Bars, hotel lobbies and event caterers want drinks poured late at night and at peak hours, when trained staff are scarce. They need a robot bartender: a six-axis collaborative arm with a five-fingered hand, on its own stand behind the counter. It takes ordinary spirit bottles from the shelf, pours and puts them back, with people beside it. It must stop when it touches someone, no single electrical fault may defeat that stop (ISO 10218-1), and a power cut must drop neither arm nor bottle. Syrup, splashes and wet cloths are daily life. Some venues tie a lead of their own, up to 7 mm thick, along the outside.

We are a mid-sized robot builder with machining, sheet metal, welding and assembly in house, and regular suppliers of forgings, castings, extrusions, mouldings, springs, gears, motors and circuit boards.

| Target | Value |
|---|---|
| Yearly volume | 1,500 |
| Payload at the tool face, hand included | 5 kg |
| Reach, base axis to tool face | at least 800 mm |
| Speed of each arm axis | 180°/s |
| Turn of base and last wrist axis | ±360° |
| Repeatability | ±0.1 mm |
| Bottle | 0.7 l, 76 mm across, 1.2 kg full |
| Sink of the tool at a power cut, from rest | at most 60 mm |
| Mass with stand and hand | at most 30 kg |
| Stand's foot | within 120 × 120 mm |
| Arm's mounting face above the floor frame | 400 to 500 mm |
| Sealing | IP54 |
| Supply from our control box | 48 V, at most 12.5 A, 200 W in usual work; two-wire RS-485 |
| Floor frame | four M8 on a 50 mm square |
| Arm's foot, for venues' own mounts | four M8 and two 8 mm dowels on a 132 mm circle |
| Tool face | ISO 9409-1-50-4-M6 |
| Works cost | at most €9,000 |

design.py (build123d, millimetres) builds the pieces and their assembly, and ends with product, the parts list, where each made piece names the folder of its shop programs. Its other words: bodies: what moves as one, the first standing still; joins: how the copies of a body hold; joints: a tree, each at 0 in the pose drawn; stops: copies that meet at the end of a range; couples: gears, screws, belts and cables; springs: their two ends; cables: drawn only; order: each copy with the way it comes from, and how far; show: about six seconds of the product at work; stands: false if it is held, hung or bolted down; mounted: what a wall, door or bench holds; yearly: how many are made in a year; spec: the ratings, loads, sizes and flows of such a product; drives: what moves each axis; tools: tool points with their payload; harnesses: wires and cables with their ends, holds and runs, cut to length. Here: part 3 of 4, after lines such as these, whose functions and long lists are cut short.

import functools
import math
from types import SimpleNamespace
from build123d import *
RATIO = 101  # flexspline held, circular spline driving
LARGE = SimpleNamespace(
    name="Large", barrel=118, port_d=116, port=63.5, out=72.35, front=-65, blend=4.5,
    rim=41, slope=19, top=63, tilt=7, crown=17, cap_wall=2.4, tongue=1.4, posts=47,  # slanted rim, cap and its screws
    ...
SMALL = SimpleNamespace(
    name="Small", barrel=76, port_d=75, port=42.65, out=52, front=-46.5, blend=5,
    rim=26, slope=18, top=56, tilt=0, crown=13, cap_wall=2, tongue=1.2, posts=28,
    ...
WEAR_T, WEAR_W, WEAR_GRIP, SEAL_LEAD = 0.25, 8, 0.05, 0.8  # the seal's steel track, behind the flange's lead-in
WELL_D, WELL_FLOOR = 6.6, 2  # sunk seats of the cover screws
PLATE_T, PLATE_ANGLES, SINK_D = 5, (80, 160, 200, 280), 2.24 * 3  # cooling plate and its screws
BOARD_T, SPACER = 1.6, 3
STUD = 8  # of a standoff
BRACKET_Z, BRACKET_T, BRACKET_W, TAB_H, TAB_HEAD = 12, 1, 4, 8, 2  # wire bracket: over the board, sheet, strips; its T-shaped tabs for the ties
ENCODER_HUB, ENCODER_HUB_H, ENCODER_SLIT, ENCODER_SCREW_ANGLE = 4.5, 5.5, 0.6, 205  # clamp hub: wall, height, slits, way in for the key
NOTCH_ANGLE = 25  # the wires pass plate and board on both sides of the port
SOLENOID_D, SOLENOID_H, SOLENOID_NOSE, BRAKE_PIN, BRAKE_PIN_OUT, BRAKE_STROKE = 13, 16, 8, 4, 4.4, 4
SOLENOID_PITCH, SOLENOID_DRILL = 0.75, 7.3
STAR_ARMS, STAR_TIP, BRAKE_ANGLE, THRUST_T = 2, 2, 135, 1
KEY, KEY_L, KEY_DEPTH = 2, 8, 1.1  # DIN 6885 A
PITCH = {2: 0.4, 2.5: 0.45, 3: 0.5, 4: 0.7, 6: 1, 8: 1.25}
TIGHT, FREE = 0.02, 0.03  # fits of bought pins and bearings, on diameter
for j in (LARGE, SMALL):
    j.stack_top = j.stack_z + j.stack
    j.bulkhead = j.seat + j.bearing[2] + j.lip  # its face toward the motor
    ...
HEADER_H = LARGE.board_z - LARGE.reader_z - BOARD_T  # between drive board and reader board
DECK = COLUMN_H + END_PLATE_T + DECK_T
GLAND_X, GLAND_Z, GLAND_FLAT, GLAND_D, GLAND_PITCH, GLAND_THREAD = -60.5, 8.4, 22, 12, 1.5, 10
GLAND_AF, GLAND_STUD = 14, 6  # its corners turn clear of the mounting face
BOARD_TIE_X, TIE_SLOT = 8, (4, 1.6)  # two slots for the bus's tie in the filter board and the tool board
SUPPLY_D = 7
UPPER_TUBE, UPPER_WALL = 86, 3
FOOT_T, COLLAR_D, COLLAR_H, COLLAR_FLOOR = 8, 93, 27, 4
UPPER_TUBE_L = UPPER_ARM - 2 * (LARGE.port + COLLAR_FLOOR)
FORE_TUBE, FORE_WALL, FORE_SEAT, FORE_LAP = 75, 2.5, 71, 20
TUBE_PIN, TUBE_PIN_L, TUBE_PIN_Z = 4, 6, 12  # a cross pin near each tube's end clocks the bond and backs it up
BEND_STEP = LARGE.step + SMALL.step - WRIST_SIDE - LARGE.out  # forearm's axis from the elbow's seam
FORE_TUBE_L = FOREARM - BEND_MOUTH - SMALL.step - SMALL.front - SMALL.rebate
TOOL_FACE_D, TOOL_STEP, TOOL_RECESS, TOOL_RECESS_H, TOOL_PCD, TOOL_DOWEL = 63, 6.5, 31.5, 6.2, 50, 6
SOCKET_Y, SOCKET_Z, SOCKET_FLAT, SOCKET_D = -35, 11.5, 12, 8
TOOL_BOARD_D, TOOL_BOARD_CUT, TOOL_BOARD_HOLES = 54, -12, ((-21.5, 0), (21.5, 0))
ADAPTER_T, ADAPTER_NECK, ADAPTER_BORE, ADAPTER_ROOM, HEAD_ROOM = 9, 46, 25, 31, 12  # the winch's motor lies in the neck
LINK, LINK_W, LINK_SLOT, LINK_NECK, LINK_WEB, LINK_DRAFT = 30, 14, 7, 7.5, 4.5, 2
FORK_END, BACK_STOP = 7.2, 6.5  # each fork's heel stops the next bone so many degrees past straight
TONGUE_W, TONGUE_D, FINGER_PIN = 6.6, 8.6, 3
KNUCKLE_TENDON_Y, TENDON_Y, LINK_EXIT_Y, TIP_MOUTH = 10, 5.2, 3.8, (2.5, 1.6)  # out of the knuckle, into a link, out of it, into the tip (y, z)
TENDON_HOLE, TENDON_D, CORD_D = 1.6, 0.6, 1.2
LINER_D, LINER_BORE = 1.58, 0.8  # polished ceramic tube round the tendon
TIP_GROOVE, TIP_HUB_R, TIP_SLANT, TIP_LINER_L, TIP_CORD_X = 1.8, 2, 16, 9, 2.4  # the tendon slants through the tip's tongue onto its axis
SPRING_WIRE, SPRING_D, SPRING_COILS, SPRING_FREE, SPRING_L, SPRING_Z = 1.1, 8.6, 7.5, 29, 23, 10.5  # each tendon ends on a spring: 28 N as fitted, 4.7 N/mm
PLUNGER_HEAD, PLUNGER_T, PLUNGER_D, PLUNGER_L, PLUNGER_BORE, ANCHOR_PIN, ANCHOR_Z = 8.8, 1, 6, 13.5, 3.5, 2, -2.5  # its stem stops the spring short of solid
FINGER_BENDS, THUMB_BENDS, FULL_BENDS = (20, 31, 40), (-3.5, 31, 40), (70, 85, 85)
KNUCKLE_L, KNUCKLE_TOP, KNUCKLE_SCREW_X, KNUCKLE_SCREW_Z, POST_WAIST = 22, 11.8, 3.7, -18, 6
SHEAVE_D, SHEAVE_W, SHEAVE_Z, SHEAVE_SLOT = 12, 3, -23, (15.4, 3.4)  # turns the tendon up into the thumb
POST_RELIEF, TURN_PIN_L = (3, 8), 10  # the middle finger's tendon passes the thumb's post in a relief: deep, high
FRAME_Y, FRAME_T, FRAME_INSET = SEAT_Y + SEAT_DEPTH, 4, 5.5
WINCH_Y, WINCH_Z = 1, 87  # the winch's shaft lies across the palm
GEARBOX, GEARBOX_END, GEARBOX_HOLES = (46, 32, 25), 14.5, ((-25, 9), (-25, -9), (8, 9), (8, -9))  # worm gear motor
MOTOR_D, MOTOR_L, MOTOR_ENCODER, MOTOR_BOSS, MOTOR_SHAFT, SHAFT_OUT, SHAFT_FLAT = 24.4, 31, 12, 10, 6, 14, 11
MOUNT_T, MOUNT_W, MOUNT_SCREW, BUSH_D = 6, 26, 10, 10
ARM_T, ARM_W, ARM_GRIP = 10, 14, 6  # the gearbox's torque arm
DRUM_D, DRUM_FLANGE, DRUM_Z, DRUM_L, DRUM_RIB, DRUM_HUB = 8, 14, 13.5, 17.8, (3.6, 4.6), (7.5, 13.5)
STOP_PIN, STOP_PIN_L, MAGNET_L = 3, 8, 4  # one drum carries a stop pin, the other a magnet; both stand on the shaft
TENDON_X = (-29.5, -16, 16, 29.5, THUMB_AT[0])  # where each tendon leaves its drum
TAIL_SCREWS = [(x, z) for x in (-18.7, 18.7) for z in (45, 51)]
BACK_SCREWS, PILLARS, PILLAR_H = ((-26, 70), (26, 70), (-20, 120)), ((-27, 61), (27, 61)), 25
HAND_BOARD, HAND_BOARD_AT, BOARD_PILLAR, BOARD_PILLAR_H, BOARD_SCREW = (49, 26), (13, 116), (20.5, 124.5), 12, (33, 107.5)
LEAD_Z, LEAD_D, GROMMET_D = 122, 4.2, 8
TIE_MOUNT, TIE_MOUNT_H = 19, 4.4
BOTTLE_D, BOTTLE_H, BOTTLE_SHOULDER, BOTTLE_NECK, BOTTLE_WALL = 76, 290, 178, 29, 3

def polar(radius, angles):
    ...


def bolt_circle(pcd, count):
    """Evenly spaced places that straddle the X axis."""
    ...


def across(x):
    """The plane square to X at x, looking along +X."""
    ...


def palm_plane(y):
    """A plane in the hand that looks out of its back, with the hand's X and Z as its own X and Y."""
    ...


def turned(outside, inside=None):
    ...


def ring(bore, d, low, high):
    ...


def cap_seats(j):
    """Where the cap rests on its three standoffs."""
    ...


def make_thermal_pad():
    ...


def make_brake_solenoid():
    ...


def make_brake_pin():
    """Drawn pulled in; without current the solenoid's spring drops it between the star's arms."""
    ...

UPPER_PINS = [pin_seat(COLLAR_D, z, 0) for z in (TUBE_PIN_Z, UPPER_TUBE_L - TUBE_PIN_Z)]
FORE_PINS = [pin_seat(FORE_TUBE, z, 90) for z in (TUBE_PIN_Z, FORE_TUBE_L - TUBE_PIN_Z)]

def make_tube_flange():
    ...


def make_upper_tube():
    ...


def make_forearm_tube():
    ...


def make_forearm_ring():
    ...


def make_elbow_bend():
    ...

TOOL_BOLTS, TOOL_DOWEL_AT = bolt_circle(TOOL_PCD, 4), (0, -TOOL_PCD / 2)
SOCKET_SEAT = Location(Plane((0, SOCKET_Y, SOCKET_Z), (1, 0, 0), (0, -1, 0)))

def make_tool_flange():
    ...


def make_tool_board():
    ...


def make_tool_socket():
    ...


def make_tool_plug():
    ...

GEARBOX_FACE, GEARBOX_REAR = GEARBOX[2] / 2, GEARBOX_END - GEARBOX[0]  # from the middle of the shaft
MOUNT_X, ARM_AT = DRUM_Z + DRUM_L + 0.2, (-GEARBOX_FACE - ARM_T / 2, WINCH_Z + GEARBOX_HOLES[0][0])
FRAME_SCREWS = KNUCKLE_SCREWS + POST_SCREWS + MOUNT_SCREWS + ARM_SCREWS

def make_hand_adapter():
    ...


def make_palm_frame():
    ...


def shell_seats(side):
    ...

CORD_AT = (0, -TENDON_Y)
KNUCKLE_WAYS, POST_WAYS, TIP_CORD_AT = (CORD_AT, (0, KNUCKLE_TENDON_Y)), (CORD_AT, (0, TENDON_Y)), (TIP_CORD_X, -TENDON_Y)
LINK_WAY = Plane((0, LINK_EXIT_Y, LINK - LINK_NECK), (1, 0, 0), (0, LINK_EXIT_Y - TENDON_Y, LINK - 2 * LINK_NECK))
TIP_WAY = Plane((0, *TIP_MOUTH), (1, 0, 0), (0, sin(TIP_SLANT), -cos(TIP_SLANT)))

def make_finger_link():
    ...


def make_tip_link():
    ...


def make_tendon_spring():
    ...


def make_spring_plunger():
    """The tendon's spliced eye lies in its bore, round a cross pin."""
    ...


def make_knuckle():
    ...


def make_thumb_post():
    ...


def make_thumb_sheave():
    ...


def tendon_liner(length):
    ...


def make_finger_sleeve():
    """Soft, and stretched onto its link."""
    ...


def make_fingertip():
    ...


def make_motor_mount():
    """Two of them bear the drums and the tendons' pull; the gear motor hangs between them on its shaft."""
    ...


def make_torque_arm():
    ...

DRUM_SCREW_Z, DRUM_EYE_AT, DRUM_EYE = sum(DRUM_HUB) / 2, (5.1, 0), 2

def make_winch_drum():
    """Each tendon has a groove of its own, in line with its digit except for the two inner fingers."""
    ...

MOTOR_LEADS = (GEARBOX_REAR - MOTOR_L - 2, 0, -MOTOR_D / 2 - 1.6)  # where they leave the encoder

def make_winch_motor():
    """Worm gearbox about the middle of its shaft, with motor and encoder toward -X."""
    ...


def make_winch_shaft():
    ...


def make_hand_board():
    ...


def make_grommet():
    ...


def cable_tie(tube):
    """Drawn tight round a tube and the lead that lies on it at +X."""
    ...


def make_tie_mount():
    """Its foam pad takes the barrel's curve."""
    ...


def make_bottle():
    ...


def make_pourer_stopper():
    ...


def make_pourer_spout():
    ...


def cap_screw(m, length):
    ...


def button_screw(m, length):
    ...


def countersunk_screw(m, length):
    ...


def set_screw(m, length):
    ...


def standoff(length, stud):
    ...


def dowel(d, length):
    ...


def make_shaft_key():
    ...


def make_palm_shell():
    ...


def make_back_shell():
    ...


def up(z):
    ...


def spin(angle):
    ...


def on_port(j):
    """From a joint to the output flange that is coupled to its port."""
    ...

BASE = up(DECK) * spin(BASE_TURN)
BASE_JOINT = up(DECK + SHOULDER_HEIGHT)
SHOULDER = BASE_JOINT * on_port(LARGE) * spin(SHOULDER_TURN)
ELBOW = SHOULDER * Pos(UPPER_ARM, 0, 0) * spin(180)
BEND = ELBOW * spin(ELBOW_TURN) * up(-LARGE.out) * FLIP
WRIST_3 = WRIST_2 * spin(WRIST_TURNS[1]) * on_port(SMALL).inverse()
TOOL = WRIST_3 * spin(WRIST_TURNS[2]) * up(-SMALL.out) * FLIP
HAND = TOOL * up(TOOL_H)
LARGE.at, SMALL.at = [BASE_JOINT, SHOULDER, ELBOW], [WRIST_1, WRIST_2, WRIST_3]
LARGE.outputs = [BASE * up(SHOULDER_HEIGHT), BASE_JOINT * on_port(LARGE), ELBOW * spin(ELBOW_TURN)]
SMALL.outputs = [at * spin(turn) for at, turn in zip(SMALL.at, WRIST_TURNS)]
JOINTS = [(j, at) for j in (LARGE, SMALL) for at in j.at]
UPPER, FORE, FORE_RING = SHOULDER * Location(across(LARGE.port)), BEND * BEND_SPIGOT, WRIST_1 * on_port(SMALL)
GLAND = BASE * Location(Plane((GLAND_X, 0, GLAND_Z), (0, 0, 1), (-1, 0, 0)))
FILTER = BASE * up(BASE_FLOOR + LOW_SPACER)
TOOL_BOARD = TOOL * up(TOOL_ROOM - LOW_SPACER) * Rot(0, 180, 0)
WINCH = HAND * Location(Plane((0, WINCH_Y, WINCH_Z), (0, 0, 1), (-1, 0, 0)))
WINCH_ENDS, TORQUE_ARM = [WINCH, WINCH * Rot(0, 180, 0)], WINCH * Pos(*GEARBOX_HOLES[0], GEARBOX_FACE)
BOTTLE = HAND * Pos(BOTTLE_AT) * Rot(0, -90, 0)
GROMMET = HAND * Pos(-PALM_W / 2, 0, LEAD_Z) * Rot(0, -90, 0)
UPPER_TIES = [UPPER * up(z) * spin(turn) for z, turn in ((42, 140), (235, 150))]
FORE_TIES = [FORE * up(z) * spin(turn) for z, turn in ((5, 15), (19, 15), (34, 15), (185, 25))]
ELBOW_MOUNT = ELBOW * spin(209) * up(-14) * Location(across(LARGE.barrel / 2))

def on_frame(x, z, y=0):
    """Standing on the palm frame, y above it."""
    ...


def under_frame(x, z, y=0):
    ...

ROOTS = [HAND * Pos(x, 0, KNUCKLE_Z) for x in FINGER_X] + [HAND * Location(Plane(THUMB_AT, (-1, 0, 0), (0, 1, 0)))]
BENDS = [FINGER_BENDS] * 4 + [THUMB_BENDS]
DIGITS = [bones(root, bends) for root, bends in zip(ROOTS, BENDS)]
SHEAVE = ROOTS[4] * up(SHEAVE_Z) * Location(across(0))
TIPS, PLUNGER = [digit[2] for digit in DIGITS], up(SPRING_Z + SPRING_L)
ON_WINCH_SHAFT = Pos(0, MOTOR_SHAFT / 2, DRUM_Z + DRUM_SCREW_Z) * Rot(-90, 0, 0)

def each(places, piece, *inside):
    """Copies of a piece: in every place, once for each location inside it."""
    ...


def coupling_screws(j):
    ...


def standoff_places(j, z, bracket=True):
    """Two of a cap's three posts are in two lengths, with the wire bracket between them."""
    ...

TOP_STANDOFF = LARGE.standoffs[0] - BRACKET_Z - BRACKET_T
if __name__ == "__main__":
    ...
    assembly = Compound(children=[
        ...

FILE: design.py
        *each([at * Location(across(j.bearing[0] / 2 - KEY_DEPTH)) * Pos(j.key_z, 0) for j, at in JOINTS], make_shaft_key()),  # Shaft key
        *each([at * Pos(x, y, j.plate_top) for j, at in JOINTS for x, y in polar(j.plate_r, PLATE_ANGLES)], countersunk_screw(3, 10)),  # Plate screw
        *each([at * Pos(*j.pin_at, j.plate_top) for j, at in JOINTS], make_brake_solenoid()),  # Brake solenoid
        *each([at * Pos(*j.pin_at, j.plate_top) for j, at in JOINTS], make_brake_pin()),  # Brake pin
        *each([at * Pos(0, j.pad_y, j.plate_top) for j, at in JOINTS], make_thermal_pad()),  # Thermal pad
        *each([at * Pos(x, y, j.plate_top) for j, at in JOINTS for x, y, _ in cap_seats(j)] + [on_frame(*BOARD_PILLAR), on_frame(*BOARD_SCREW)], ring(3.2, 6, 0, SPACER)),  # Spacer
        *each(standoff_places(SMALL, SMALL.board_top, False), standoff(SMALL.standoffs[1], STUD)),  # Standoff
        *each(standoff_places(LARGE, LARGE.board_top, False), standoff(LARGE.standoffs[1], STUD)),  # Short standoff
        *each([*standoff_places(LARGE, LARGE.board_top), *standoff_places(SMALL, SMALL.board_top), *standoff_places(SMALL, SMALL.bracket_z + BRACKET_T)], standoff(BRACKET_Z, STUD)),  # Bracket standoff
        *each(standoff_places(LARGE, LARGE.bracket_z + BRACKET_T), standoff(TOP_STANDOFF, STUD)),  # Top standoff
        *each([at * Pos(x, y, z + WELL_FLOOR) for j, at in JOINTS for x, y, z in cap_seats(j)], button_screw(3, 8)),  # Cap screw
        *each([SHOULDER, ELBOW], make_tube_flange(), Location(across(LARGE.port))),  # Tube flange
        *each([SHOULDER * on_port(LARGE), ELBOW * on_port(LARGE)], cap_screw(LARGE.bolt, LARGE.bolt_l), *coupling_screws(LARGE)),  # Tube screw
        UPPER * up(COLLAR_FLOOR) * make_upper_tube(),  # Upper tube-1
        BEND * make_elbow_bend(),  # Elbow bend-1
        FORE * make_forearm_tube(),  # Forearm tube-1
        FORE_RING * make_forearm_ring(),  # Forearm ring-1
        *each([*[UPPER * up(COLLAR_FLOOR) * seat for seat in UPPER_PINS], *[FORE * seat for seat in FORE_PINS]], dowel(TUBE_PIN, TUBE_PIN_L), up(-TUBE_PIN_L)),  # Tube pin
        TOOL * make_tool_flange(),  # Tool flange-1
        TOOL_BOARD * make_tool_board(),  # Tool board-1
        *each([TOOL_BOARD * Pos(*at, BOARD_T) for at in TOOL_BOARD_HOLES], button_screw(3, 8)),  # Board screw
        TOOL * SOCKET_SEAT * make_tool_socket(),  # Tool socket-1
        TOOL * SOCKET_SEAT * make_tool_plug(),  # Tool plug-1
        HAND * make_hand_adapter(),  # Hand adapter-1
        HAND * Pos(*TOOL_DOWEL_AT, -TOOL_RECESS_H) * dowel(TOOL_DOWEL, 12),  # Tool dowel-1
        *each([HAND], cap_screw(6, 16), *[Pos(x, y, ADAPTER_T) for x, y in TOOL_BOLTS]),  # Tool screw
        HAND * Location(palm_plane(FRAME_Y)) * make_palm_frame(),  # Palm frame-1
        *each([under_frame(*at) for at in TAIL_SCREWS], button_screw(3, 10)),  # Tail screw
        *each(ROOTS[:4], make_knuckle()),  # Knuckle
        ROOTS[4] * make_thumb_post(),  # Thumb post-1
        *each([under_frame(*at) for at in FRAME_SCREWS], button_screw(3, 10)),  # Frame screw
        *each([bone for digit in DIGITS for bone in digit[:2]], make_finger_link()),  # Finger link
        *each([bone for digit in DIGITS for bone in digit[:2]], make_finger_sleeve()),  # Finger sleeve
        *each(TIPS, make_tip_link()),  # Tip link
        *each(TIPS, make_fingertip()),  # Fingertip
        *each([bone for digit in DIGITS for bone in digit], dowel(FINGER_PIN, LINK_W), Location(across(-LINK_W / 2))),  # Finger pin
        SHEAVE * up(POST_RELIEF[0] - LINK_W / 2) * dowel(FINGER_PIN, TURN_PIN_L),  # Turn pin-1
        SHEAVE * make_thumb_sheave(),  # Thumb sheave-1
        *each([*[bone * Location(LINK_WAY) for digit in DIGITS for bone in digit[:2]], *[root * Pos(0, KNUCKLE_TENDON_Y, -LINK_NECK) for root in ROOTS[:4]]], tendon_liner(LINK - 2 * LINK_NECK)),  # Tendon liner
        ROOTS[4] * Pos(0, TENDON_Y, -LINK_NECK) * tendon_liner(2 * LINK_WEB),  # Thumb liner-1
        *each(TIPS, tendon_liner(TIP_LINER_L), Location(TIP_WAY)),  # Tip liner
        *each(TIPS, make_tendon_spring(), up(SPRING_Z)),  # Tendon spring
        *each(TIPS, make_spring_plunger(), PLUNGER),  # Spring plunger
        *each(TIPS, dowel(ANCHOR_PIN, PLUNGER_D), PLUNGER * up(ANCHOR_Z) * Location(across(-PLUNGER_D / 2))),  # Anchor pin
        *each(WINCH_ENDS, make_motor_mount(), up(MOUNT_X)),  # Motor mount
        *each(WINCH_ENDS, ring(MOTOR_SHAFT + FREE, BUSH_D, 0, MOUNT_T), up(MOUNT_X)),  # Winch bush
        WINCH * make_winch_motor(),  # Winch motor-1
        WINCH * make_winch_shaft(),  # Winch shaft-1
        TORQUE_ARM * make_torque_arm(),  # Torque arm-1
        TORQUE_ARM * up(ARM_GRIP) * cap_screw(3, 10),  # Motor screw-1
        *each(WINCH_ENDS, make_winch_drum(), up(DRUM_Z)),  # Winch drum
        *each(WINCH_ENDS, set_screw(4, 4), Pos(0, -MOTOR_SHAFT / 2 - 3.5, DRUM_Z + DRUM_SCREW_Z) * Rot(90, 0, 0)),  # Drum screw
        WINCH_ENDS[0] * ON_WINCH_SHAFT * dowel(STOP_PIN, STOP_PIN_L),  # Stop pin-1
        WINCH_ENDS[1] * ON_WINCH_SHAFT * turned([(STOP_PIN, 0, 0.15), (STOP_PIN, MAGNET_L, 0.15)]),  # Home magnet-1
        on_frame(*HAND_BOARD_AT, SPACER) * make_hand_board(),  # Hand board-1
        on_frame(*BOARD_PILLAR, SPACER + BOARD_T) * standoff(BOARD_PILLAR_H, STUD),  # Board pillar-1
        on_frame(*BOARD_SCREW, SPACER + BOARD_T) * button_screw(3, 8),  # Hand board screw-1
        *each([on_frame(*at) for at in PILLARS], standoff(PILLAR_H, FRAME_T)),  # Palm pillar
        HAND * make_back_shell(),  # Back shell-1
        HAND * make_palm_shell(),  # Palm shell-1
        *each([HAND * seat for seat in shell_seats(-1) + shell_seats(1)], button_screw(3, 6), up(WELL_FLOOR)),  # Shell screw
        GROMMET * make_grommet(),  # Grommet-1
        *each(UPPER_TIES, cable_tie(UPPER_TUBE)),  # Upper arm tie
        *each(FORE_TIES, cable_tie(FORE_TUBE)),  # Forearm tie
        ELBOW_MOUNT * make_tie_mount(),  # Tie mount-1

        BOTTLE * make_bottle(),  # Bottle-1
        BOTTLE * up(BOTTLE_H) * make_pourer_stopper(),  # Pourer stopper-1
        BOTTLE * up(BOTTLE_H) * make_pourer_spout(),  # Pourer spout-1
    ])


# ================================================================ The product
def point(place, x=0, y=0, z=0):
    return [round(v, 3) for v in (place * Pos(x, y, z)).position]


def way(place, x=0, y=0, z=1):
    return [round(v, 6) for v in ((place * Pos(x, y, z)).position - place.position).normalized()]


def copies(name, count=1, lot=0):
    """The names of one lot of a piece's copies."""
    return [f"{name}-{lot * count + k + 1}" for k in range(count)]


def put(names, place, direction=(0, 0, 1), travel=60, **more):
    return {"put": [names] if isinstance(names, str) else names, "from": way(place, *direction), "travel": travel, **more}


def made(name, material, finish, **more):
    return {name: {"folder": name.lower().replace(" ", "_"), "material": material, "finish": finish, **more}}


def bought(what, material, finish, grams, **more):
    return {"bought": what, "material": material, "finish": finish, "grams": grams, **more}


def thread(d, pitch, low, high, at=(0, 0), male=False):
    return {"male": male, "d": d, "pitch": pitch, "from": [*at, low], "to": [*at, high]}


def brass_standoff(length, stud):
    return bought(f"male-female hexagon standoff M3 x {length} + {stud}, 5.5 across flats, brass", "brass", "nickel", round(0.21 * length, 1),
                  threads=[thread(3, 0.5, 0, -stud, male=True), thread(3, 0.5, length, length - STUD)])


# The castings are A356-T6, solution treated and aged before any cut, for their threads carry the gear and coupling screws; they are listed as A356
ALU, CAST, GREY, BRIGHT, WHITE = "aluminium 6061-T6", "aluminium A356", "#737378 paint", "aluminium", "#f4f1ea"
FRONT, PALM, BACK = (0, 0, -1), (0, 1, 0), (0, -1, 0)
AXES = ("base", "shoulder", "elbow", "wrist 1", "wrist 2", "wrist 3")
LINKS = ("pedestal", "turret", "upper arm", "forearm", "wrist link 1", "wrist link 2", "hand")
DIGIT_NAMES, BONE_NAMES = ("index", "middle finger", "ring finger", "little finger", "thumb"), ("root", "middle", "tip")
LARGE.gear = ("strain wave reducer, hat type, size 25, 100 to 1, 108 N m average, 157 peak, with crossed roller bearing", (600, 400, 140, 200))
SMALL.gear = ("strain wave reducer, hat type, size 14, 100 to 1, 11 N m average, 28 peak, with crossed roller bearing", (125, 165, 40, 55))
LARGE.motor = ("frameless torque motor 85 x 15, bore 51, 1.6 N m, wound for 3100 rpm at 48 V", (370, 138))
SMALL.motor = ("frameless torque motor 50 x 8, bore 26, 0.25 N m, 5000 rpm at 48 V", (83, 33))
LARGE.hall, SMALL.hall = "iC-MU150", "iC-MU"  # 19 bits a turn: 0.01 mm at full reach
LARGE.rated, LARGE.peak, SMALL.rated, SMALL.peak = 105, 150, 11, 28  # steady: the large motor at 65% efficiency; the small gear's average torque
BEARINGS = {(25, 37, 7): (6805, 22), (17, 26, 5): (6803, 8), (12, 21, 5): (6801, 6)}  # type, grams
SOLENOID = "tubular pull solenoid 12 V 3 W, 13 x 16, stroke 4, hardened 4 mm pin guided in its nose, with return spring"
WINCH_MOTOR = "worm gear motor 24 V 10 rpm, 1 N m, 46 x 32, self-locking, two 6 mm shafts, encoder"
# The tendons are tied taut with the stop pin on the palm frame and the digits on their heels. From there to the bottle a finger takes 9.3 of tendon, or 124 degrees.
STOP_CORNER = (MOTOR_SHAFT / 2 + STOP_PIN_L - 0.1 * STOP_PIN, STOP_PIN / 2)
WINCH_OPEN = round(math.degrees(math.acos((FRAME_Y - WINCH_Y) / math.hypot(*STOP_CORNER)) - math.atan2(*STOP_CORNER[::-1])))
WINCH_SHUT, SPRING_TRAVEL = 120, SPRING_L - PLUNGER_L

pieces = {
    **made("Column", "aluminium 6063-T6", "#8b8d94 anodised aluminium"), **made("End plate", ALU, BRIGHT), **made("Deck plate", ALU, "#5f86bd paint"),
    **made("Base bracket", ALU, BRIGHT), **made("Filter board", "FR4", "green"), **made("Thermal pad", "silicone", "#c9a0b4 rubber"), **made("Reader board", "FR4", "green"),
    **made("Tube flange", ALU, BRIGHT), **made("Upper tube", ALU, BRIGHT), **made("Elbow bend", CAST, GREY), **made("Forearm tube", ALU, BRIGHT),
    **made("Forearm ring", ALU, BRIGHT), **made("Tool flange", ALU, BRIGHT), **made("Tool board", "FR4", "green"),
    **made("Hand adapter", ALU, BRIGHT), **made("Palm frame", ALU, BRIGHT), **made("Knuckle", ALU, BRIGHT), **made("Thumb post", ALU, BRIGHT),
    **made("Finger link", "aluminium A380", BRIGHT), **made("Tip link", "aluminium A380", BRIGHT),
    **made("Finger sleeve", "silicone", WHITE + " rubber"), **made("Fingertip", "silicone", WHITE + " rubber"),
    **made("Motor mount", ALU, BRIGHT), **made("Torque arm", ALU, BRIGHT), **made("Winch drum", "stainless steel 303", "stainless steel"), **made("Hand board", "FR4", "green"),
    **made("Tendon spring", "spring steel", "steel"), **made("Spring plunger", "brass C360", "brass"), **made("Brake guide", "alloy steel 42CrMo4", "blackened steel"),
    **made("Back shell", "ABS", WHITE + " plastic"), **made("Palm shell", "ABS", WHITE + " plastic"),
    **{name: {"bought": what} for name, what in {
        "Column screw": "ISO4762 M8x40", "Base bolt": "ISO4762 M8x25", "Base dowel": "ISO2338 8x20", "Filter screw": "ISO7380 M2.5x6", "Plate screw": "ISO10642 M3x10",
        "Tube screw": "ISO4762 M4x10", "Board screw": "ISO7380 M3x8", "Tool dowel": "ISO2338 6x12", "Tool screw": "ISO4762 M6x16",
        "Tail screw": "ISO7380 M3x10", "Frame screw": "ISO7380 M3x10", "Finger pin": "ISO2338 3x14", "Motor screw": "ISO4762 M3x10", "Drum screw": "ISO4026 M4x4", "Tube pin": "ISO2338 4x6",
        "Shell screw": "ISO7380 M3x6", "Hand board screw": "ISO7380 M3x8", "Encoder screw": "ISO4762 M2x6", "Turn pin": "ISO2338 3x10",
        "Anchor pin": "ISO2338 2x6", "Stop pin": "ISO2338 3x8", "Home magnet": "MAGNET 3x4"}.items()},
    "Cap screw": {"bought": "ISO7380 M3x8", "finish": "zinc steel"},
    "Cable gland": bought("brass cable gland M12 x 1.5, 14 across flats, cable 3.5 to 7 mm, IP68", "brass, nickel plated", "nickel", 12, threads=[thread(GLAND_D, GLAND_PITCH, 0, -GLAND_STUD, male=True)]),
    "Low spacer": bought("nylon spacer sleeve 3.2 x 6 x 1.5", "pa66", "white plastic", 0.04),
    "Spacer": bought("aluminium spacer sleeve 3.2 x 6 x 3", "aluminium", "aluminium", 0.16),
    "Winch bush": bought("sintered bronze bush 6 x 10 x 6", "sintered bronze", "bronze", 2.1),
    "Thumb sheave": bought("miniature cord sheave 12 x 3, bore 3, acetal", "acetal (POM)", "white plastic", 0.4),
    **{name: bought(f"alumina thread guide tube {LINER_D} x {LINER_BORE}, {length:g} long, polished, with rounded mouths", "alumina ceramic", "white plastic", round(0.0057 * length, 2))
       for name, length in (("Tendon liner", LINK - 2 * LINK_NECK), ("Thumb liner", 2 * LINK_WEB), ("Tip liner", TIP_LINER_L))},
    "Reader header": bought(f"surface-mount board stacker 2 x 3, pitch 1.27, {HEADER_H:.1f} high", "brass, tin plated", "black plastic", 0.1),
    "Shaft key": bought("parallel key DIN 6885 A 2 x 2 x 8", "steel C45", "steel", 0.24),
    "Brake solenoid": bought(SOLENOID, "steel, copper", "zinc steel", 13, threads=[thread(SOLENOID_NOSE, SOLENOID_PITCH, 0, -PLATE_T, male=True)]),
    "Brake pin": bought(SOLENOID, "hardened steel", "steel", 2.5),
    "Standoff": brass_standoff(SMALL.standoffs[1], STUD), "Short standoff": brass_standoff(LARGE.standoffs[1], STUD),
    "Bracket standoff": brass_standoff(BRACKET_Z, STUD), "Top standoff": brass_standoff(TOP_STANDOFF, STUD),
    "Board pillar": brass_standoff(BOARD_PILLAR_H, STUD), "Palm pillar": brass_standoff(PILLAR_H, FRAME_T),
    "Tool socket": bought("circular connector M8 A, 8 pins, panel, with leads, 30 V, 1.5 A", "brass, nickel plated", "nickel", 5,
                          threads=[thread(SOCKET_D, 1, 0, -7, male=True), thread(SOCKET_D, 1, 2, 8, male=True)]),
    "Tool plug": bought("angled cable plug M8 A, 8 pins, 30 V, 1.5 A", "TPU, brass", "black plastic", 6, threads=[thread(SOCKET_D, 1, 2, 8.5)]),
    "Winch motor": bought(WINCH_MOTOR, "zinc alloy, steel", "nickel", 152, threads=[thread(3, 0.5, GEARBOX_FACE, GEARBOX_FACE - 5, at) for at in GEARBOX_HOLES]),
    "Winch shaft": bought(WINCH_MOTOR, "steel", "steel", 11.5),
    "Grommet": bought(f"rubber grommet {LEAD_D} x {GROMMET_D}", "rubber EPDM", "black rubber", 0.5),
    "Upper arm tie": bought("cable tie 4.8 x 370, nylon, 220 N", "pa66", "white plastic", 2.3, flexible=True),
    "Forearm tie": bought("cable tie 4.8 x 300, nylon, 220 N", "pa66", "white plastic", 2, flexible=True),
    "Tie mount": bought(f"self-adhesive cable tie mount {TIE_MOUNT} x {TIE_MOUNT}, nylon", "pa66", "white plastic", 1),
    "Bottle": bought("spirit bottle 0.7 l", "glass", "clear", 510, prop=True),
    "Pourer stopper": bought("bottle pourer", "rubber", "black rubber", 14, prop=True),
    "Pourer spout": bought("bottle pourer", "stainless steel 304", "chrome", 6, prop=True),
}
for j in (LARGE, SMALL):
    (gear, gear_grams), (motor, motor_grams), big = j.gear, j.motor, j is LARGE
    for name, material, finish in (("housing", CAST, GREY), ("cap", "PC-ABS", "#a3cbf0 plastic"), ("gasket", "foam", "#55565a rubber"), ("output flange", ALU, BRIGHT),
                                   ("band", "rubber NBR", "#2b2b2e rubber"), ("slide ring", "PTFE", "white plastic"), ("motor shaft", "steel C45", "steel"), ("cable tube", ALU, BRIGHT),
                                   ("brake star", "spring steel", "blackened steel"), ("cooling plate", ALU, BRIGHT), ("drive board", "FR4", "green"), ("wire bracket", "stainless steel 304", "stainless steel")):
        pieces |= made(f"{j.name} {name}", material, finish)
    pieces[f"{j.name} slide ring"]["flexible"] = True
    kind, grams = BEARINGS[j.bearing]
    sealed = f"deep groove ball bearing {kind}-2RS, with a lip seal on each side"  # the two keep the gear's grease from motor, brake and code disc
    pieces |= {f"{j.name} {name}": entry for name, entry in {
        "circular spline": bought(gear, "bearing steel", "bright steel", gear_grams[0],
                                  threads=[thread(j.bolt, PITCH[j.bolt], j.gear_face, j.gear_face + 2 * j.bolt, at) for at in bolt_circle(j.out_pcd, j.gear_bolts)]),
        "output bearing": bought(gear, "bearing steel", "grey steel", gear_grams[1]),
        "flexspline": bought(gear, "alloy steel", "blackened steel", gear_grams[2]),
        "wave generator": bought(gear, "alloy steel", "bright steel", gear_grams[3]),
        "stator": bought(motor, "laminated silicon steel, copper", "copper", motor_grams[0]),
        "rotor": bought(motor, "steel ring with neodymium magnets", "nickel", motor_grams[1]),
        "seal": bought(f"rotary shaft seal {j.seal_d} x {j.gear_d} x {j.seal_w}, type A, nbr", "rubber NBR", "black rubber", 32 if big else 12),
        "wear sleeve": bought(f"thin-walled wear sleeve for a seal's shaft of {j.seal_d}, {WEAR_W} wide, hard stainless steel, plunge ground to Ra 0.4", "stainless steel", "stainless steel", 4.9 if big else 3),
        "shaft bearing inner": bought(sealed, "bearing steel", "bright steel", round(0.4 * grams)), "shaft bearing outer": bought(sealed, "bearing steel", "bright steel", round(0.6 * grams)),
        "tube bearing inner": {"bought": f"BEARING {BEARINGS[j.tube_bearing][0]}"}, "tube bearing outer": {"bought": f"BEARING {BEARINGS[j.tube_bearing][0]}"},
        "wave spring": bought(f"wave spring washer for a bearing of {j.bearing[1]}, free height 2.5, {60 if big else 40} N", "spring steel", "blackened steel", 0.8 if big else 0.4),
        "clutch spring": bought(f"nested wave spring for a shaft of {j.brake_seat}, free height {j.clutch_free}, {j.clutch_n} N at {j.clutch_h}", "spring steel", "blackened steel", 3 if big else 0.8),
        "friction washer": bought(f"bronze thrust washer {j.brake_seat} x {j.clutch_d} x {THRUST_T}", "phosphor bronze", "bronze", 3.7 if big else 1.9),
        "circlip": bought(f"shaft circlip DIN 471 {j.brake_seat} x {j.circlip.t}, groove {j.circlip.groove} x {j.circlip.t + 0.1:g}", "spring steel", "blackened steel", 3.2 if big else 1.3, flexible=True),
        "code disc": bought(f"reflective encoder code disc {j.disc_d} with index, recessed for a shaft of {j.brake_seat}", "aluminium", "chrome", 9 if big else 5),
        "encoder ring": bought(f"absolute magnetic encoder ring {j.magnet_d}, axial, nonius tracks of 32 and 31 pole pairs for the {j.hall}, bore {j.tube_bearing[0]}, with clamp hub", "aluminium, ferrite", "#26262a anodised aluminium", 10 if big else 8,
                               threads=[{"male": False, "d": 2, "pitch": PITCH[2], "from": [-ENCODER_SLIT / 2, *j.clamp_at[1:]], "to": [-ENCODER_HUB, *j.clamp_at[1:]]}]),
        "gear screw": {"bought": f"ISO4762 M{j.bolt}x{j.gear_l}"}, "output screw": {"bought": f"ISO4762 M{j.bolt}x{j.out_l}"},
        "coupling screw": bought(f"hexagon head screw M{j.bolt} x {j.bolt_l} with captive hardened washer {2 * j.bolt} x {j.washer}, ISO 10644, 8.8", "steel", "zinc steel", 2.1 if big else 0.9,
                                 threads=[thread(j.bolt, PITCH[j.bolt], 0, j.washer - j.bolt_l, male=True)]),
    }.items()}

bodies = {
    "pedestal": ["Column-1"], "turret": [],
    "upper arm": ["Upper tube-1", *copies("Tube pin", 2), *copies("Tube flange", 2), *copies("Tube screw", 2 * LARGE.bolts), *copies("Upper arm tie", 2), "Tie mount-1"],
    "forearm": ["Elbow bend-1", "Forearm tube-1", "Forearm ring-1", *copies("Tube pin", 2, 1), "Small band-4", "Small slide ring-4", *copies("Small coupling screw", SMALL.bolts, 3), *copies("Forearm tie", len(FORE_TIES))],
    "wrist link 1": [], "wrist link 2": [],
    "hand": ["Tool flange-1", "Tool board-1", *copies("Low spacer", 2, 1), *copies("Board screw", 2), "Tool socket-1", "Tool plug-1", "Hand adapter-1", "Tool dowel-1",
             *copies("Tool screw", 4), "Palm frame-1", *copies("Tail screw", 4), *copies("Knuckle", 4), "Thumb post-1", *copies("Frame screw", 16), *copies("Motor mount", 2), "Winch motor-1",
             "Torque arm-1", "Motor screw-1", "Hand board-1", *copies("Spacer", 2, 9), "Board pillar-1", "Hand board screw-1", "Turn pin-1", *copies("Winch bush", 2),
             *copies("Palm pillar", 2), "Back shell-1", "Palm shell-1", *copies("Shell screw", 6), "Grommet-1"],
    "winch": ["Winch shaft-1", *copies("Winch drum", 2), *copies("Drum screw", 2), "Stop pin-1", "Home magnet-1"], "sheave": ["Thumb sheave-1"],
    "bottle": ["Bottle-1", "Pourer stopper-1", "Pourer spout-1"],
}
# Coupling, gear, output and set screws go in with thread locker; "glue" is epoxy, retaining compound on bearing seats, or a gasket's adhesive back.
joins = [*[[name, "Deck plate-1", "press"] for name in copies("Base dowel", 2)],
         ["Stop pin-1", "Winch drum-1", "glue"], ["Home magnet-1", "Winch drum-2", "glue"],
         ["Turn pin-1", "Thumb post-1", "press"], *[[bush, mount, "glue"] for bush, mount in zip(copies("Winch bush", 2), copies("Motor mount", 2))],
         *[[pin, end, "glue"] for pin, end in zip(copies("Tube pin", 4), (*copies("Tube flange", 2), "Elbow bend-1", "Forearm ring-1"))],
         *[[name, "Upper tube-1", "glue"] for name in copies("Tube flange", 2)], ["Elbow bend-1", "Forearm tube-1", "glue"], ["Forearm ring-1", "Forearm tube-1", "glue"],
         ["Small band-4", "Forearm ring-1", "press"], ["Small band-4", "Small slide ring-4", "press"], ["Pourer stopper-1", "Bottle-1", "press"], ["Tie mount-1", "Large housing-3", "glue"],
         *[[name, "Upper tube-1", "tie"] for name in copies("Upper arm tie", 2)], *[[name, "Forearm tube-1", "tie"] for name in copies("Forearm tie", len(FORE_TIES))]]
joints, stops, couples, drives, springs, cables, groups, closing = [], [], [], [], [], [], [], []

for n, ((j, at), axis) in enumerate(zip(JOINTS, AXES)):
    def own(name, count=None):
        names = copies(f"{j.name} {name}", count or 1, n % 3)
        return names if count else names[0]

    # Base and shoulder stand on their own outputs; the other four carry the next link on theirs.
    case, output = (LINKS[n + 1], LINKS[n]) if n < 2 else (LINKS[n], LINKS[n + 1])
    key, solenoid, pin, pad, clamp, reader, header = (f"{name}-{n + 1}" for name in ("Shaft key", "Brake solenoid", "Brake pin", "Thermal pad", "Encoder screw", "Reader board", "Reader header"))
    posts = [f"Short standoff-{n + 1}" if j is LARGE else f"Standoff-{n - 2}", *copies("Bracket standoff", 2, n)]
    tops = copies("Top standoff", 2, n) if j is LARGE else copies("Bracket standoff", 2, n + 3)
    inner, outer, washers = own("shaft bearing inner", 2), own("shaft bearing outer", 2), own("friction washer", 2)
    bodies[case] += [*map(own, ("housing", "cap", "gasket", "band", "slide ring", "seal", "output bearing", "flexspline", "stator", "cooling plate", "tube bearing outer", "drive board", "wire bracket")),
                     outer[1], *own("gear screw", j.gear_bolts), *copies("Plate screw", 4, n), solenoid, pad, reader, header, *copies("Spacer", 3, n), *posts, *tops, *copies("Cap screw", 3, n)]
    bodies[output] += [*map(own, ("output flange", "wear sleeve", "circular spline", "cable tube", "tube bearing inner", "encoder ring", "wave spring")),
                       outer[0], clamp, *own("output screw", j.gear_bolts), *own("coupling screw", j.bolts)]
    bodies[f"{axis} rotor"] = [*map(own, ("motor shaft", "rotor", "wave generator", "clutch spring", "circlip", "code disc")), key, *inner, *washers]
    bodies[f"{axis} brake star"], bodies[f"{axis} brake pin"] = [own("brake star")], [pin]
    joins += [[own(a), own(b), how] for a, b, how in (
        ("stator", "housing", "glue"), ("rotor", "motor shaft", "glue"), ("code disc", "motor shaft", "glue"), ("seal", "housing", "press"), ("band", "housing", "press"),
        ("gasket", "cap", "glue"), ("wear sleeve", "output flange", "press"),
        ("band", "slide ring", "press"), ("cable tube", "output flange", "glue"), ("tube bearing outer", "cooling plate", "glue"), ("encoder ring", "cable tube", "clamp"))]
    joins += [[outer[1], own("housing"), "glue"], [pad, own("cooling plate"), "glue"], [key, own("motor shaft"), "press"],
              [inner[0], own("motor shaft"), "glue"], [inner[1], own("motor shaft"), "press"], [header, reader, "solder"], [header, own("drive board"), "solder"]]
    plate = own("cooling plate")
    if j is LARGE:
        guide = f"Brake guide-{n + 1}"
        bodies[case].append(guide)
        joins.append([guide, plate, "press"])
        groups.append({"group": f"{axis} plate", "steps": [{"put": [plate]}, put(guide, at, FRONT, 20)]})
        plate = f"@{axis} plate"
    hinge = {"type": "hinge", "at": point(at), "axis": way(at, z=1 if n < 2 else -1)}
    # There are no end stops: the range is the controller's, which also keeps the links apart when the elbow folds right in.
    joints += [{"name": axis, "on": LINKS[n], "moves": LINKS[n + 1], "range": [-360, 360], **hinge},
               {"name": f"{axis} motor", "on": case, "moves": f"{axis} rotor", **hinge},
               {"name": f"{axis} clutch", "on": f"{axis} rotor", "moves": f"{axis} brake star", "holds_by": [washers[0], own("brake star")], **hinge},
               {"name": f"{axis} brake", "type": "slide", "on": case, "moves": f"{axis} brake pin", "at": point(at, *j.pin_at, j.plate_top), "axis": way(at, z=-1),
                "range": [0, BRAKE_STROKE], "holds_by": [solenoid, pin]}]  # held up by current and down by its spring
    couples.append({"follows": f"{axis} motor", "drive": axis, "ratio": -RATIO if n < 2 else RATIO, "between": [own("wave generator"), own("flexspline" if n < 2 else "circular spline")], "unit": True})
    drives.append({"joint": axis, "by": [own("stator"), own("rotor")], "rated": j.rated, "peak": j.peak, "speed": 180, "brake": True})
    groups += [
        {"group": f"{axis} shaft", "steps": [
            {"put": [own("motor shaft")]}, *[put(name, at) for name in (own("rotor"), own("clutch spring"), washers[0], own("brake star"), washers[1], own("circlip"), own("code disc"))]]},
        {"group": f"{axis} board", "steps": [{"put": [own("drive board")]}, put(header, at, FRONT), put(reader, at, FRONT)]},
        {"group": f"{axis} output", "steps": [{"put": [own("output flange")]}, put(own("wear sleeve"), at), put(own("cable tube"), at), put(own("wave spring"), at, travel=120)]},
        {"group": f"{axis} cap", "steps": [{"put": [own("cap")]}, put(own("gasket"), at, FRONT)]},
        {"group": f"{axis} joint", "steps": [
            {"put": [own("housing")]}, put(own("stator"), at, travel=100), put(f"@{axis} shaft", at, travel=150),
            put([inner[1], outer[1]], at, FRONT),  # pressed home against the shaft's shoulder and the housing's lip, with the shaft's rear end on the anvil
            {"put": [key], "path": [[3 * v for v in way(at, 1, 0, 0)], [30 * v for v in way(at, z=-1)]]},
            put([*map(own, ("circular spline", "output bearing", "flexspline", "wave generator"))], at, FRONT), put(own("gear screw", j.gear_bolts), at, FRONT),
            put([inner[0], outer[0]], at, FRONT), put(own("seal"), at, FRONT), put(f"@{axis} output", at, FRONT, 120), put(own("output screw", j.gear_bolts), at, FRONT),
            put(plate, at), put(copies("Plate screw", 4, n), at), put([own("tube bearing inner"), own("tube bearing outer")], at), put([solenoid, pin], at),
            put([pad, *copies("Spacer", 3, n)], at), put(f"@{axis} board", at), put(posts, at), put(own("encoder ring"), at), put(clamp, at * spin(ENCODER_SCREW_ANGLE), (1, 0, 0))]}]
    closing += [{"put": [own("slide ring")], "in_place": "opened"}, {"put": [own("band")], "in_place": "opened"},
                put(own("wire bracket"), at), put(tops, at), put(f"@{axis} cap", at), put(copies("Cap screw", 3, n), at, travel=25)]

# One winch closes all five digits by tendons of braided UHMWPE (400 N to break); a stretched polyurethane cord along the back of each opens it.
# Each tendon ends on a spring in its fingertip, which lets the winch go on when that digit has landed. The thumb lands 3.3 of tendon before the fingers;
# at the winch's 1 N m on the bottle a finger has 43 N and the thumb 59. A spring's travel is the whole stroke to the bottle, so that a digit which is
# blocked from the start gets 120 N. The worm keeps the grip without current.
joints += [{"name": "grip", "type": "hinge", "on": "hand", "moves": "winch", "at": point(WINCH), "axis": way(WINCH), "range": [-WINCH_OPEN, WINCH_SHUT]},
           {"name": "sheave", "type": "hinge", "on": "hand", "moves": "sheave", "at": point(SHEAVE), "axis": way(SHEAVE, z=-1)},
           {"name": "bottle", "type": "slide", "on": "hand", "moves": "bottle", "at": point(BOTTLE), "axis": way(BOTTLE), "range": [0, 120], "loose": True}]
drives.append({"joint": "grip", "by": ["Winch motor-1", "Winch shaft-1"], "rated": 1, "peak": 1, "speed": 60})  # the hand board switches off at the rated current
stops.append({"joint": "grip", "at": -WINCH_OPEN, "between": ["Stop pin-1", "Palm frame-1"]})
for n, (digit, root, places, bends) in enumerate(zip(DIGIT_NAMES, ROOTS, DIGITS, BENDS)):
    forks = [f"Knuckle-{n + 1}" if n < 4 else "Thumb post-1", *copies("Finger link", 2, n), f"Tip link-{n + 1}"]
    skins, pins = [*copies("Finger sleeve", 2, n), f"Fingertip-{n + 1}"], copies("Finger pin", 3, n)
    liners = [f"Tendon liner-{n + 11}" if n < 4 else "Thumb liner-1", *copies("Tendon liner", 2, n), f"Tip liner-{n + 1}"]
    tip, slide, (spring, plunger, anchor) = places[2], f"{digit} spring", (f"{name}-{n + 1}" for name in ("Tendon spring", "Spring plunger", "Anchor pin"))
    chain, steps = ["hand", *[f"{digit} {bone}" for bone in BONE_NAMES]], [{"put": [forks[0]]}, put(liners[0], root, travel=35)]
    if n == 4:
        steps += [put("Thumb sheave-1", root, PALM, 20), put("Turn pin-1", SHEAVE, travel=20)]
    bodies["hand"].append(liners[0])
    joins += [[liner, fork, "glue"] for liner, fork in zip(liners, forks)]
    for k, (place, bend) in enumerate(zip(places, bends)):
        ratio = (bend + BACK_STOP) / WINCH_OPEN
        bodies[chain[k]].append(pins[k])
        bodies[chain[k + 1]] = [forks[k + 1], liners[k + 1], skins[k]]
        joins += [[pins[k], forks[k], "press"], [skins[k], forks[k + 1], "press"]]
        joints.append({"name": chain[k + 1], "type": "hinge", "on": chain[k], "moves": chain[k + 1], "at": point(place), "axis": way(place, -1, 0, 0), "range": [-bend - BACK_STOP, FULL_BENDS[k] - bend]})
        stops.append({"joint": chain[k + 1], "at": -bend - BACK_STOP, "between": forks[k:k + 2]})
        couples.append({"follows": chain[k + 1], "drive": "grip", "ratio": ratio, "cable": True})
        steps += [put(forks[k + 1] if k < 2 else f"@{chain[3]}", place, travel=30), put(pins[k], place, (1, 0, 0), 20),
                  *[put(liners[k + 1], place * Location(LINK_WAY), travel=35)] * (k < 2), put(skins[k], place, travel=35)]
    bodies[chain[3]].append(spring)
    bodies[slide] = [plunger, anchor]
    joins.append([anchor, plunger, "glue"])
    joints.append({"name": slide, "type": "slide", "on": chain[3], "moves": slide, "at": point(tip * PLUNGER), "axis": way(tip, z=-1), "range": [0, SPRING_TRAVEL]})
    stops += [{"joint": slide, "at": end, "between": [plunger, forks[3]]} for end in (0, SPRING_TRAVEL)]
    springs.append({"copy": spring, "from": [chain[3], point(tip, z=SPRING_Z)], "to": [slide, point(tip * PLUNGER)]})
    groups += [{"group": slide, "steps": [{"put": [plunger]}, put(anchor, tip, (1, 0, 0), 15), put(spring, tip, FRONT, 30)]},
               {"group": chain[3], "steps": [{"put": [forks[3]]}, put(liners[3], tip * Location(TIP_WAY), travel=20), put(f"@{slide}", tip, BACK, 20)]}]
    if n == 4:  # the thumb is strung as far as its root link while the palm is open, and finished through the shell
        steps, thumb_steps = steps[:7], steps[7:]
    groups.append({"group": digit, "steps": steps})
    entry, (_, tendon_y) = (-KNUCKLE_L, KNUCKLE_WAYS[1]) if n < 4 else (-LINK_NECK - 2 * LINK_WEB, POST_WAYS[1])
    links = list(zip(chain[1:3], places))
    cables.append({"d": TENDON_D, "finish": "white plastic", "through": [
        ["winch", point(HAND, TENDON_X[n], WINCH_Y + (DRUM_D + TENDON_D) / 2, WINCH_Z)],
        *[["hand", point(root, 0, y, SHEAVE_Z + z)] for y, z in polar(TENDON_Y, (-100, -50, 0)) if n == 4],
        *[["hand", point(root, 0, tendon_y, z), way(root)] for z in (entry, -LINK_NECK)],
        *[[body, point(place, 0, y, z), way(place * Location(LINK_WAY))] for body, place in links for y, z in ((TENDON_Y, LINK_NECK), (LINK_EXIT_Y, LINK - LINK_NECK))],
        *[[chain[3], point(tip * Location(TIP_WAY), z=z), way(tip * Location(TIP_WAY), z=-1)] for z in (0, -TIP_LINER_L)],
        [slide, point(tip * PLUNGER, z=ANCHOR_Z - ANCHOR_PIN / 2), way(tip)]]})
    stations = [("hand", root, CORD_AT, (entry, -LINK_NECK)), *[(body, place, CORD_AT, (LINK_NECK, LINK - LINK_NECK)) for body, place in links], (chain[3], tip, TIP_CORD_AT, (LINK_NECK, SPRING_Z))]
    cables.append({"d": CORD_D, "finish": "black rubber", "through": [[body, point(place, *hole, z), way(place)] for body, place, hole, ends in stations for z in ends]})


def coupled(group, j, output, side):
    """A keyhole coupling is pushed together and turned; side is 1 where the keyholes move and -1 where the screws do."""
    return put(group, output, (0, 0, side), 30, turn={"at": point(output), "axis": way(output), "angle": -side * j.twist})


def beside_tube(lot, joint):
    """The screws of a tube flange come in from the side, one by one."""
    seats = [joint * on_port(LARGE) * spot for spot in coupling_screws(LARGE)]
    return [{"put": [name], "path": [[40 * v for v in way(seat)], [200 * v for v in way(seat, 1, 0, 0.5)]]} for name, seat in zip(copies("Tube screw", LARGE.bolts, lot), seats)]


order = [
    *groups,
    {"group": "upper arm tube", "steps": [{"put": ["Tube flange-1"]}, put("Upper tube-1", UPPER), put("Tube flange-2", UPPER), put(copies("Tube pin", 2), UPPER * UPPER_PINS[0], travel=20)]},
    {"group": "forearm tube", "steps": [{"put": ["Elbow bend-1"]}, put("Forearm tube-1", FORE), put("Forearm ring-1", FORE), put(copies("Tube pin", 2, 1), FORE * FORE_PINS[0], travel=20),
                                        put(copies("Large coupling screw", LARGE.bolts, 2), ELBOW)]},
    *[{"group": AXES[3 + k], "steps": [{"put": [f"@{AXES[3 + k]} joint"]}, put(copies("Small coupling screw", SMALL.bolts, (k - 1) % 4), at, (1, 0, 0))]} for k, at in enumerate(SMALL.at)],
    {"group": "tool end", "steps": [
        {"put": ["Tool flange-1"]}, put(copies("Low spacer", 2, 1), TOOL_BOARD), put("Tool board-1", TOOL_BOARD), put(copies("Board screw", 2), TOOL_BOARD),
        put("Tool socket-1", TOOL, BACK), put(copies("Small coupling screw", SMALL.bolts, 2), WRIST_3)]},
    *[{"group": f"mount {k}", "steps": [{"put": [f"Motor mount-{k}"]}, put(f"Winch bush-{k}", end)]} for k, end in enumerate(WINCH_ENDS, 1)],
    {"group": "winch", "steps": [
        {"put": ["Winch motor-1", "Winch shaft-1"]}, put("Torque arm-1", WINCH), put("Motor screw-1", WINCH),
        *[step for k, end in enumerate(WINCH_ENDS, 1) for step in (put(f"Winch drum-{k}", end), put(f"Drum screw-{k}", end, BACK), put(f"@mount {k}", end))],
        put(["Stop pin-1", "Home magnet-1"], HAND, PALM, 20)]},
    {"group": "palm", "steps": [  # each unit is screwed down as it comes, and the tendons are strung before the shell goes on
        {"put": ["Palm frame-1"]}, put("@winch", HAND, PALM), put(copies("Frame screw", 16)[10:], HAND, BACK),
        put(copies("Spacer", 2, 9), HAND, PALM, 30), put("Hand board-1", HAND, PALM, 30), put(["Hand board screw-1", "Board pillar-1", *copies("Palm pillar", 2)], HAND, PALM, 30),
        *[step for n, name in enumerate(DIGIT_NAMES) for step in (put(f"@{name}", HAND, PALM), put(copies("Frame screw", 2, n), HAND, BACK))],
        put("Palm shell-1", HAND, PALM, 80), put(copies("Shell screw", 3, 1), HAND, PALM, 20), *thumb_steps]},
    {"group": "bottle", "steps": [{"put": ["Bottle-1"]}, put(["Pourer stopper-1", "Pourer spout-1"], BOTTLE)]},
    {"group": "base", "steps": [{"put": ["Base bracket-1"]}, put("Cable gland-1", GLAND), *[put(names, BASE) for names in (copies("Low spacer", 2), "Filter board-1", copies("Filter screw", 2))]]},
    {"put": ["Column-1"]},
    *[put(names, BASE) for names in ("End plate-1", "Deck plate-1", copies("Column screw", 4), copies("Base dowel", 2), "@base", copies("Base bolt", 4))],
    put(copies("Large coupling screw", LARGE.bolts), BASE), coupled("@base joint", LARGE, BASE_JOINT, 1),
    put(copies("Large coupling screw", LARGE.bolts, 1), SHOULDER), coupled("@shoulder joint", LARGE, SHOULDER, 1),
    put("@upper arm tube", UPPER), *beside_tube(0, SHOULDER), put("@elbow joint", UPPER), *beside_tube(1, ELBOW),
    coupled("@forearm tube", LARGE, ELBOW, -1),
    *[coupled(f"@{name}", SMALL, output, -1) for name, output in zip((*AXES[3:], "tool end"), (FORE_RING, *SMALL.outputs))],
    {"put": ["Small slide ring-4"], "in_place": "opened"}, {"put": ["Small band-4"], "in_place": "opened"}, *closing,
    put("Tool dowel-1", HAND), put("Hand adapter-1", HAND), put(copies("Tool screw", 4), HAND, travel=80), put("@palm", HAND), put(copies("Tail screw", 4), HAND, BACK),
    put("Tool plug-1", TOOL, BACK), put("Grommet-1", HAND, BACK), put("Back shell-1", HAND, BACK), put(copies("Shell screw", 3), HAND, BACK),
    {"put": [*copies("Upper arm tie", 2), *copies("Forearm tie", len(FORE_TIES))], "in_place": "tied"}, put("Tie mount-1", ELBOW_MOUNT),
    put("@bottle", BOTTLE, travel=130),
]

# ---- Wiring
# 48 V, 4.2 A in usual work: from the control box's 600 W supply, which limits at 12.5 A (moves are planned within that).
#     Its stop button has the drives halt the arm, and half a second later its contactors cut the supply (stop category 1); only a fault drops a brake pin at speed.
#     Supply cable, filter board and the large joints' three bus harnesses bear the 12.5 A on three wires and contacts a pole; each has the RS-485 pair.
#     The elbow's board feeds wrists and tool, 4 A at their ratings, through a 5 A fuse, J6 and four AWG22 harnesses. The cable's screen earths the base.
# 12 V, 1 A, 5 V, 0.2 A and 3.3 V, 0.1 A: made on each drive board, for gate drivers and brake, for the encoders, and for the controller; the monitor has a 3.3 V of its own.
# 24 V, 0.6 A: made on the tool board, by the tool socket and the hand lead to the hand board.
# Joint motors, large 10 A steady and 14.3 A peak, small 2.8 A and 4.8 A: three-phase bridge of 50 A transistors, J3 (15 A, 5 A), motor leads.
# Brake solenoids, 0.25 A: low-side switch, J4, brake leads. The drive halts the motor and drops the pin. On a fault controller and monitor each
#     cut the 12 V of gate drivers and brake, by two switches in series, and so does a bus under 36 V.
# Output encoder's readers and current amplifiers (a set for each channel), temperature sensor: on the drive board itself. Motor encoder: on the reader board under it.
# Winch motor, 24 V 0.15 A, and its encoder, 3.3 V 15 mA: H-bridge and regulator on the hand board, J2, winch leads. Home sensor: on that board.
#     DO8 closes the hand, DO9 opens it, and with neither it holds; DI8 reports the grip.
SUPPLY_AMPS, WRIST_AMPS = 12.5, 4
ARM_BUS, WRIST_BUS = [[*["+48V"] * poles, *["GND"] * poles, "BUS_A", "BUS_B"] for poles in (3, 1)]
SUPPLY_PINS = [*[net.replace("+48V", "+48V_IN") for net in ARM_BUS], "EARTH"]
COLOURS = {"+48V": "red", "+48V_IN": "red", "GND": "black", "BUS_A": "white", "BUS_B": "blue", "EARTH": "green-yellow"}
TOOL_PINS = {"AI2": "white", "AI3": "brown", "DI9": "green", "DI8": "yellow", "+24V": "grey", "DO9": "pink", "DO8": "blue", "GND": "red"}
HAND_PINS = ("+24V", "GND", "DO8", "DO9", "DI8")
PHASES = {"MOTOR_U": "red", "MOTOR_V": "white", "MOTOR_W": "black"}
WINCH_PINS = {"WINCH_1": "red", "WINCH_2": "black", "+3V3": "orange", "GND": "brown", "COUNT_A": "yellow", "COUNT_B": "green"}
LARGE.bows, LARGE.bow_rise, SMALL.bows, SMALL.bow_rise = (45, 41, 40, 41), 9, (37, 26, 37), 7  # free lengths from the plugs for tube, port, bus pair and wrists to their ties
harnesses = []


def socket(board, ref, **more):
    return {"board": board, "ref": ref, **more}


def leads(copy, place, at, out, row, pitch):
    return {"on": copy, "by": "lead", "at": point(place, *at), "out": way(place, *out), "row": way(place, *row), "pitch": pitch}


def arch(start, end, z, rise):
    """Three points of the bow that a wire makes from one upright end to another."""
    return [(start[0] + (end[0] - start[0]) * t, start[1] + (end[1] - start[1]) * t, z + rise * high) for t, high in ((0.15, 0.7), (0.5, 1), (0.85, 0.7))]


def bracket_tie(n, tab):
    j, at = JOINTS[n]
    bracket = f"{j.name} wire bracket-{n % 3 + 1}"
    return {"tie": bracket, "at": point(at, *j.ties[tab], j.bracket_z + TAB_H / 2), "along": way(at), "after": bracket}


def tube_side(n):
    """One end of a bus: a drive board's sockets, each with its bow to the tie over the axis, that tie, and the way out through the cable tube.
    Power and bus pair have a plug each, which pass the tube one after the other: with its latch the larger needs 13.3 of 15, or 9 of 10."""
    j, at = JOINTS[n]
    power = ("J6", j.wrist_plug, j.bows[3]) if AXES[n] == "elbow" else ("J1", j.tube_plug, j.bows[0])
    plugs = [(socket(f"{j.name} drive board-{n % 3 + 1}", ref), [length, *[point(at, *p) for p in arch(plug, j.ties[0], j.plug_top, rise)]])
             for ref, plug, length, rise in ((*power, j.bow_rise), ("J5", j.pair_plug, j.bows[2], j.bow_rise / 2))]
    return plugs, bracket_tie(n, 0), [point(at, z=z) for z in (j.ledge, -j.out / 2, 4 - j.out)]


def port_side(n):
    """The same for the port's one socket, with the way past board and plate out through the port."""
    j, at = JOINTS[n]
    (x, y), = polar(j.notch_r, [NOTCH_ANGLE])
    bow = [j.bows[1], *[point(at, *p) for p in arch(j.port_plug, j.ties[1], j.plug_top, j.bow_rise)]]
    stations = [(x, y, j.board_top), (x, y, j.ledge), (x + 4, 0.7 * y, 0.4 * j.ledge), (j.port - 5, 0.15 * y, 1)]
    return [(socket(f"{j.name} drive board-{n % 3 + 1}", "J2"), bow)], bracket_tie(n, 1), [point(at, *p) for p in stations]


def board_side(board, ref, place, out, j, after, bow):
    """The same at the chain's two ends, where the wires are tied down on a board and turn up into the cable tube."""
    tie = {"tie": board, "at": point(place, BOARD_TIE_X, 0, BOARD_T + j.bundle / 2), "along": way(place, 1, 0, 0), "after": after}
    return [(socket(board, ref, out=way(place, out, 0, 0), after=after), bow)], tie, [point(place, z=10)]


def bus_pins(end, plugs, nets):
    """The contact of each net at one end; a second plug takes the bus pair."""
    pair = 2 * (len(plugs) - 1)
    return [f"{end}{k}.{pin + 1}" for k, count in enumerate((len(nets) - pair, pair), 1) for pin in range(count)]

def bus(name, after, length, nets, near, far, between=()):
    """One link of the daisy chain: 48 V, its return and the bus pair, as fine-stranded wires that twist between two ties."""
    gauge, amps = (20, round(SUPPLY_AMPS / 3, 1)) if nets is ARM_BUS else (22, WRIST_AMPS)
    (plugs_a, tie_a, way_a), (plugs_b, tie_b, way_b) = near, far
    plugs = {f"{end}{k}": plug for end, row in (("a", plugs_a), ("b", plugs_b)) for k, plug in enumerate(row, 1)}
    runs = [["tie a", length, *way_a, *between, *way_b[::-1], "tie b"], *[[end, *bow, f"tie {end[0]}"] for end, (_, bow) in plugs.items()]]
    fused = plugs["a1"][0]["ref"] == "J6"
    harnesses.append({"name": name, "after": after, "ends": {end: plug for end, (plug, _) in plugs.items()}, "holds": {"tie a": tie_a, "tie b": tie_b},
                      "runs": [{"via": via, "cover": "twisted"} for via in runs],
                      "wires": [["+48V_WRIST>" * (fused and net == "+48V") + net, a, b, f"AWG{26 if 'BUS' in net else gauge} PTFE flex {COLOURS[net]}", 0.06 if "BUS" in net else amps]
                                for net, a, b in zip(nets, bus_pins("a", plugs_a, nets), bus_pins("b", plugs_b, nets))]})


def unit_leads(name, after, length, unit, plug, stations, size, colours, amps, **holds):
    harnesses.append({"name": name, "after": after, "ends": {"unit": unit, "plug": plug}, "holds": holds, "runs": [["unit", length, *stations, "plug"]],
                      "wires": [[net, f"unit.{pin}", f"plug.{pin}", f"{size} {colour}", amps] for pin, (net, colour) in enumerate(colours.items(), 1)]})


harnesses.append({
    "name": "Supply cable", "after": "Filter screw-1",
    "ends": {"controller": {"by": "open", "at": point(BASE, -235, 0, 4 - DECK), "out": way(BASE, 1, 0, 0)}, "filter": socket("Filter board-1", "J1", fitted_in_place=True)},
    "holds": {"gland": {"by": "Cable gland-1", "at": point(GLAND, z=14), "along": way(GLAND)}},
    "runs": [["filter", 48, "gland", 560, *[point(BASE, x, 0, z) for x, z in ((-120, -8), (-140, -70), (-148, -250), (-160, 50 - DECK))], "controller"]],
    "cables": [{"kind": "6x0.5 screened cable with a twisted pair, light grey", "d": SUPPLY_D, "from": "controller", "to": "filter",
                "cores": [[net, str(pin), str(pin), COLOURS[net] + " 0.14 mm2" * ("BUS" in net), round(SUPPLY_AMPS / 3, 1) if pin <= 6 else 0.06] for pin, net in enumerate(SUPPLY_PINS, 1)]}]})
base_end = board_side("Filter board-1", "J2", FILTER, -1, LARGE, "Filter screw-1", [14])
tool_end = board_side("Tool board-1", "J1", TOOL_BOARD, 1, SMALL, "Tool socket-1", [45, *[point(TOOL_BOARD, *p) for p in ((18, 13, 6), (20, 7.5, 6), (16, 1.5, 5))]])
bus("Base bus", "@base joint", 152, ARM_BUS, base_end, tube_side(0))
bus("Shoulder bus", "@shoulder joint", 190, ARM_BUS, port_side(0), tube_side(1))
bus("Upper arm bus", "@elbow joint", 440, ARM_BUS, port_side(1), port_side(2), [point(UPPER, z=UPPER_TUBE_L / 2)])
bus("Forearm bus", "@wrist 1", 570, WRIST_BUS, tube_side(2), port_side(3), [point(BEND, 4, 0, 22), point(BEND, 30, 0, BEND_STEP - 4), point(FORE, z=FORE_TUBE_L / 2), point(FORE, z=FORE_TUBE_L)])
bus("Wrist 2 bus", "@wrist 2", 148, WRIST_BUS, tube_side(3), port_side(4))
bus("Wrist 3 bus", "@wrist 3", 150, WRIST_BUS, tube_side(4), port_side(5))
bus("Tool bus", "@tool end", 122, WRIST_BUS, tube_side(5), tool_end)
for n, ((j, at), axis) in enumerate(zip(JOINTS, AXES)):
    board, hole, (notch,) = f"{j.name} drive board-{n % 3 + 1}", at * spin(-NOTCH_ANGLE), polar(j.notch_r, [-NOTCH_ANGLE])
    winding = leads(f"{j.name} stator-{n % 3 + 1}", hole, (j.stator_d / 2 - j.stack_rim, 0, j.stack_top + 0.3 * j.winding), (1, 0, 0), (0, 1, 0), 2.1 if j is LARGE else 1.3)
    unit_leads(f"{axis.capitalize()} motor leads", f"@{axis} board", 105 if j is LARGE else 88, winding, socket(board, "J3", fitted_in_place=True),
               [point(hole, j.star_d / 2 + 7.5, 0, j.star_z), *[point(at, *p) for p in ((*notch, j.ledge), (*notch, j.board_top + 4), *arch(notch, j.motor_plug, j.plug_top, 9))]],
               "AWG16 PTFE" if j is LARGE else "AWG22 PTFE", PHASES, 10 if j is LARGE else 2.8)
    unit_leads(f"{axis.capitalize()} brake leads", f"@{axis} board", 32, leads(f"Brake solenoid-{n + 1}", at, (*j.pin_at, j.plate_top + SOLENOID_H), (0, 0, 1), (1, 0, 0), 2), socket(board, "J4"),
               [point(at, *p) for p in arch(j.pin_at, j.brake_plug, j.plate_top + SOLENOID_H, 7)], "AWG26", {"+12V_SAFE": "yellow", "BRAKE": "black"}, 0.25)
unit_leads("Tool socket leads", "Tool socket-1", 15, leads("Tool socket-1", TOOL * SOCKET_SEAT, (0, 0, -7), (0, 0, -1), (-1, 0, 0), 0.85), socket("Tool board-1", "J2", fitted_in_place=True),
           [], "AWG28", TOOL_PINS, 0.6)
unit_leads("Winch leads", "Hand board-1", 70, leads("Winch motor-1", WINCH, MOTOR_LEADS, (1, 0, 0), (0, 1, 0), 0.9), socket("Hand board-1", "J2"),
           [point(WINCH, GEARBOX_REAR, *MOTOR_LEADS[1:]), "tape", 33], "AWG28", WINCH_PINS, 0.15,
           tape={"by": "tape", "on": "Winch motor-1", "at": point(WINCH, -3, 12, MOTOR_LEADS[2]), "along": way(HAND)})
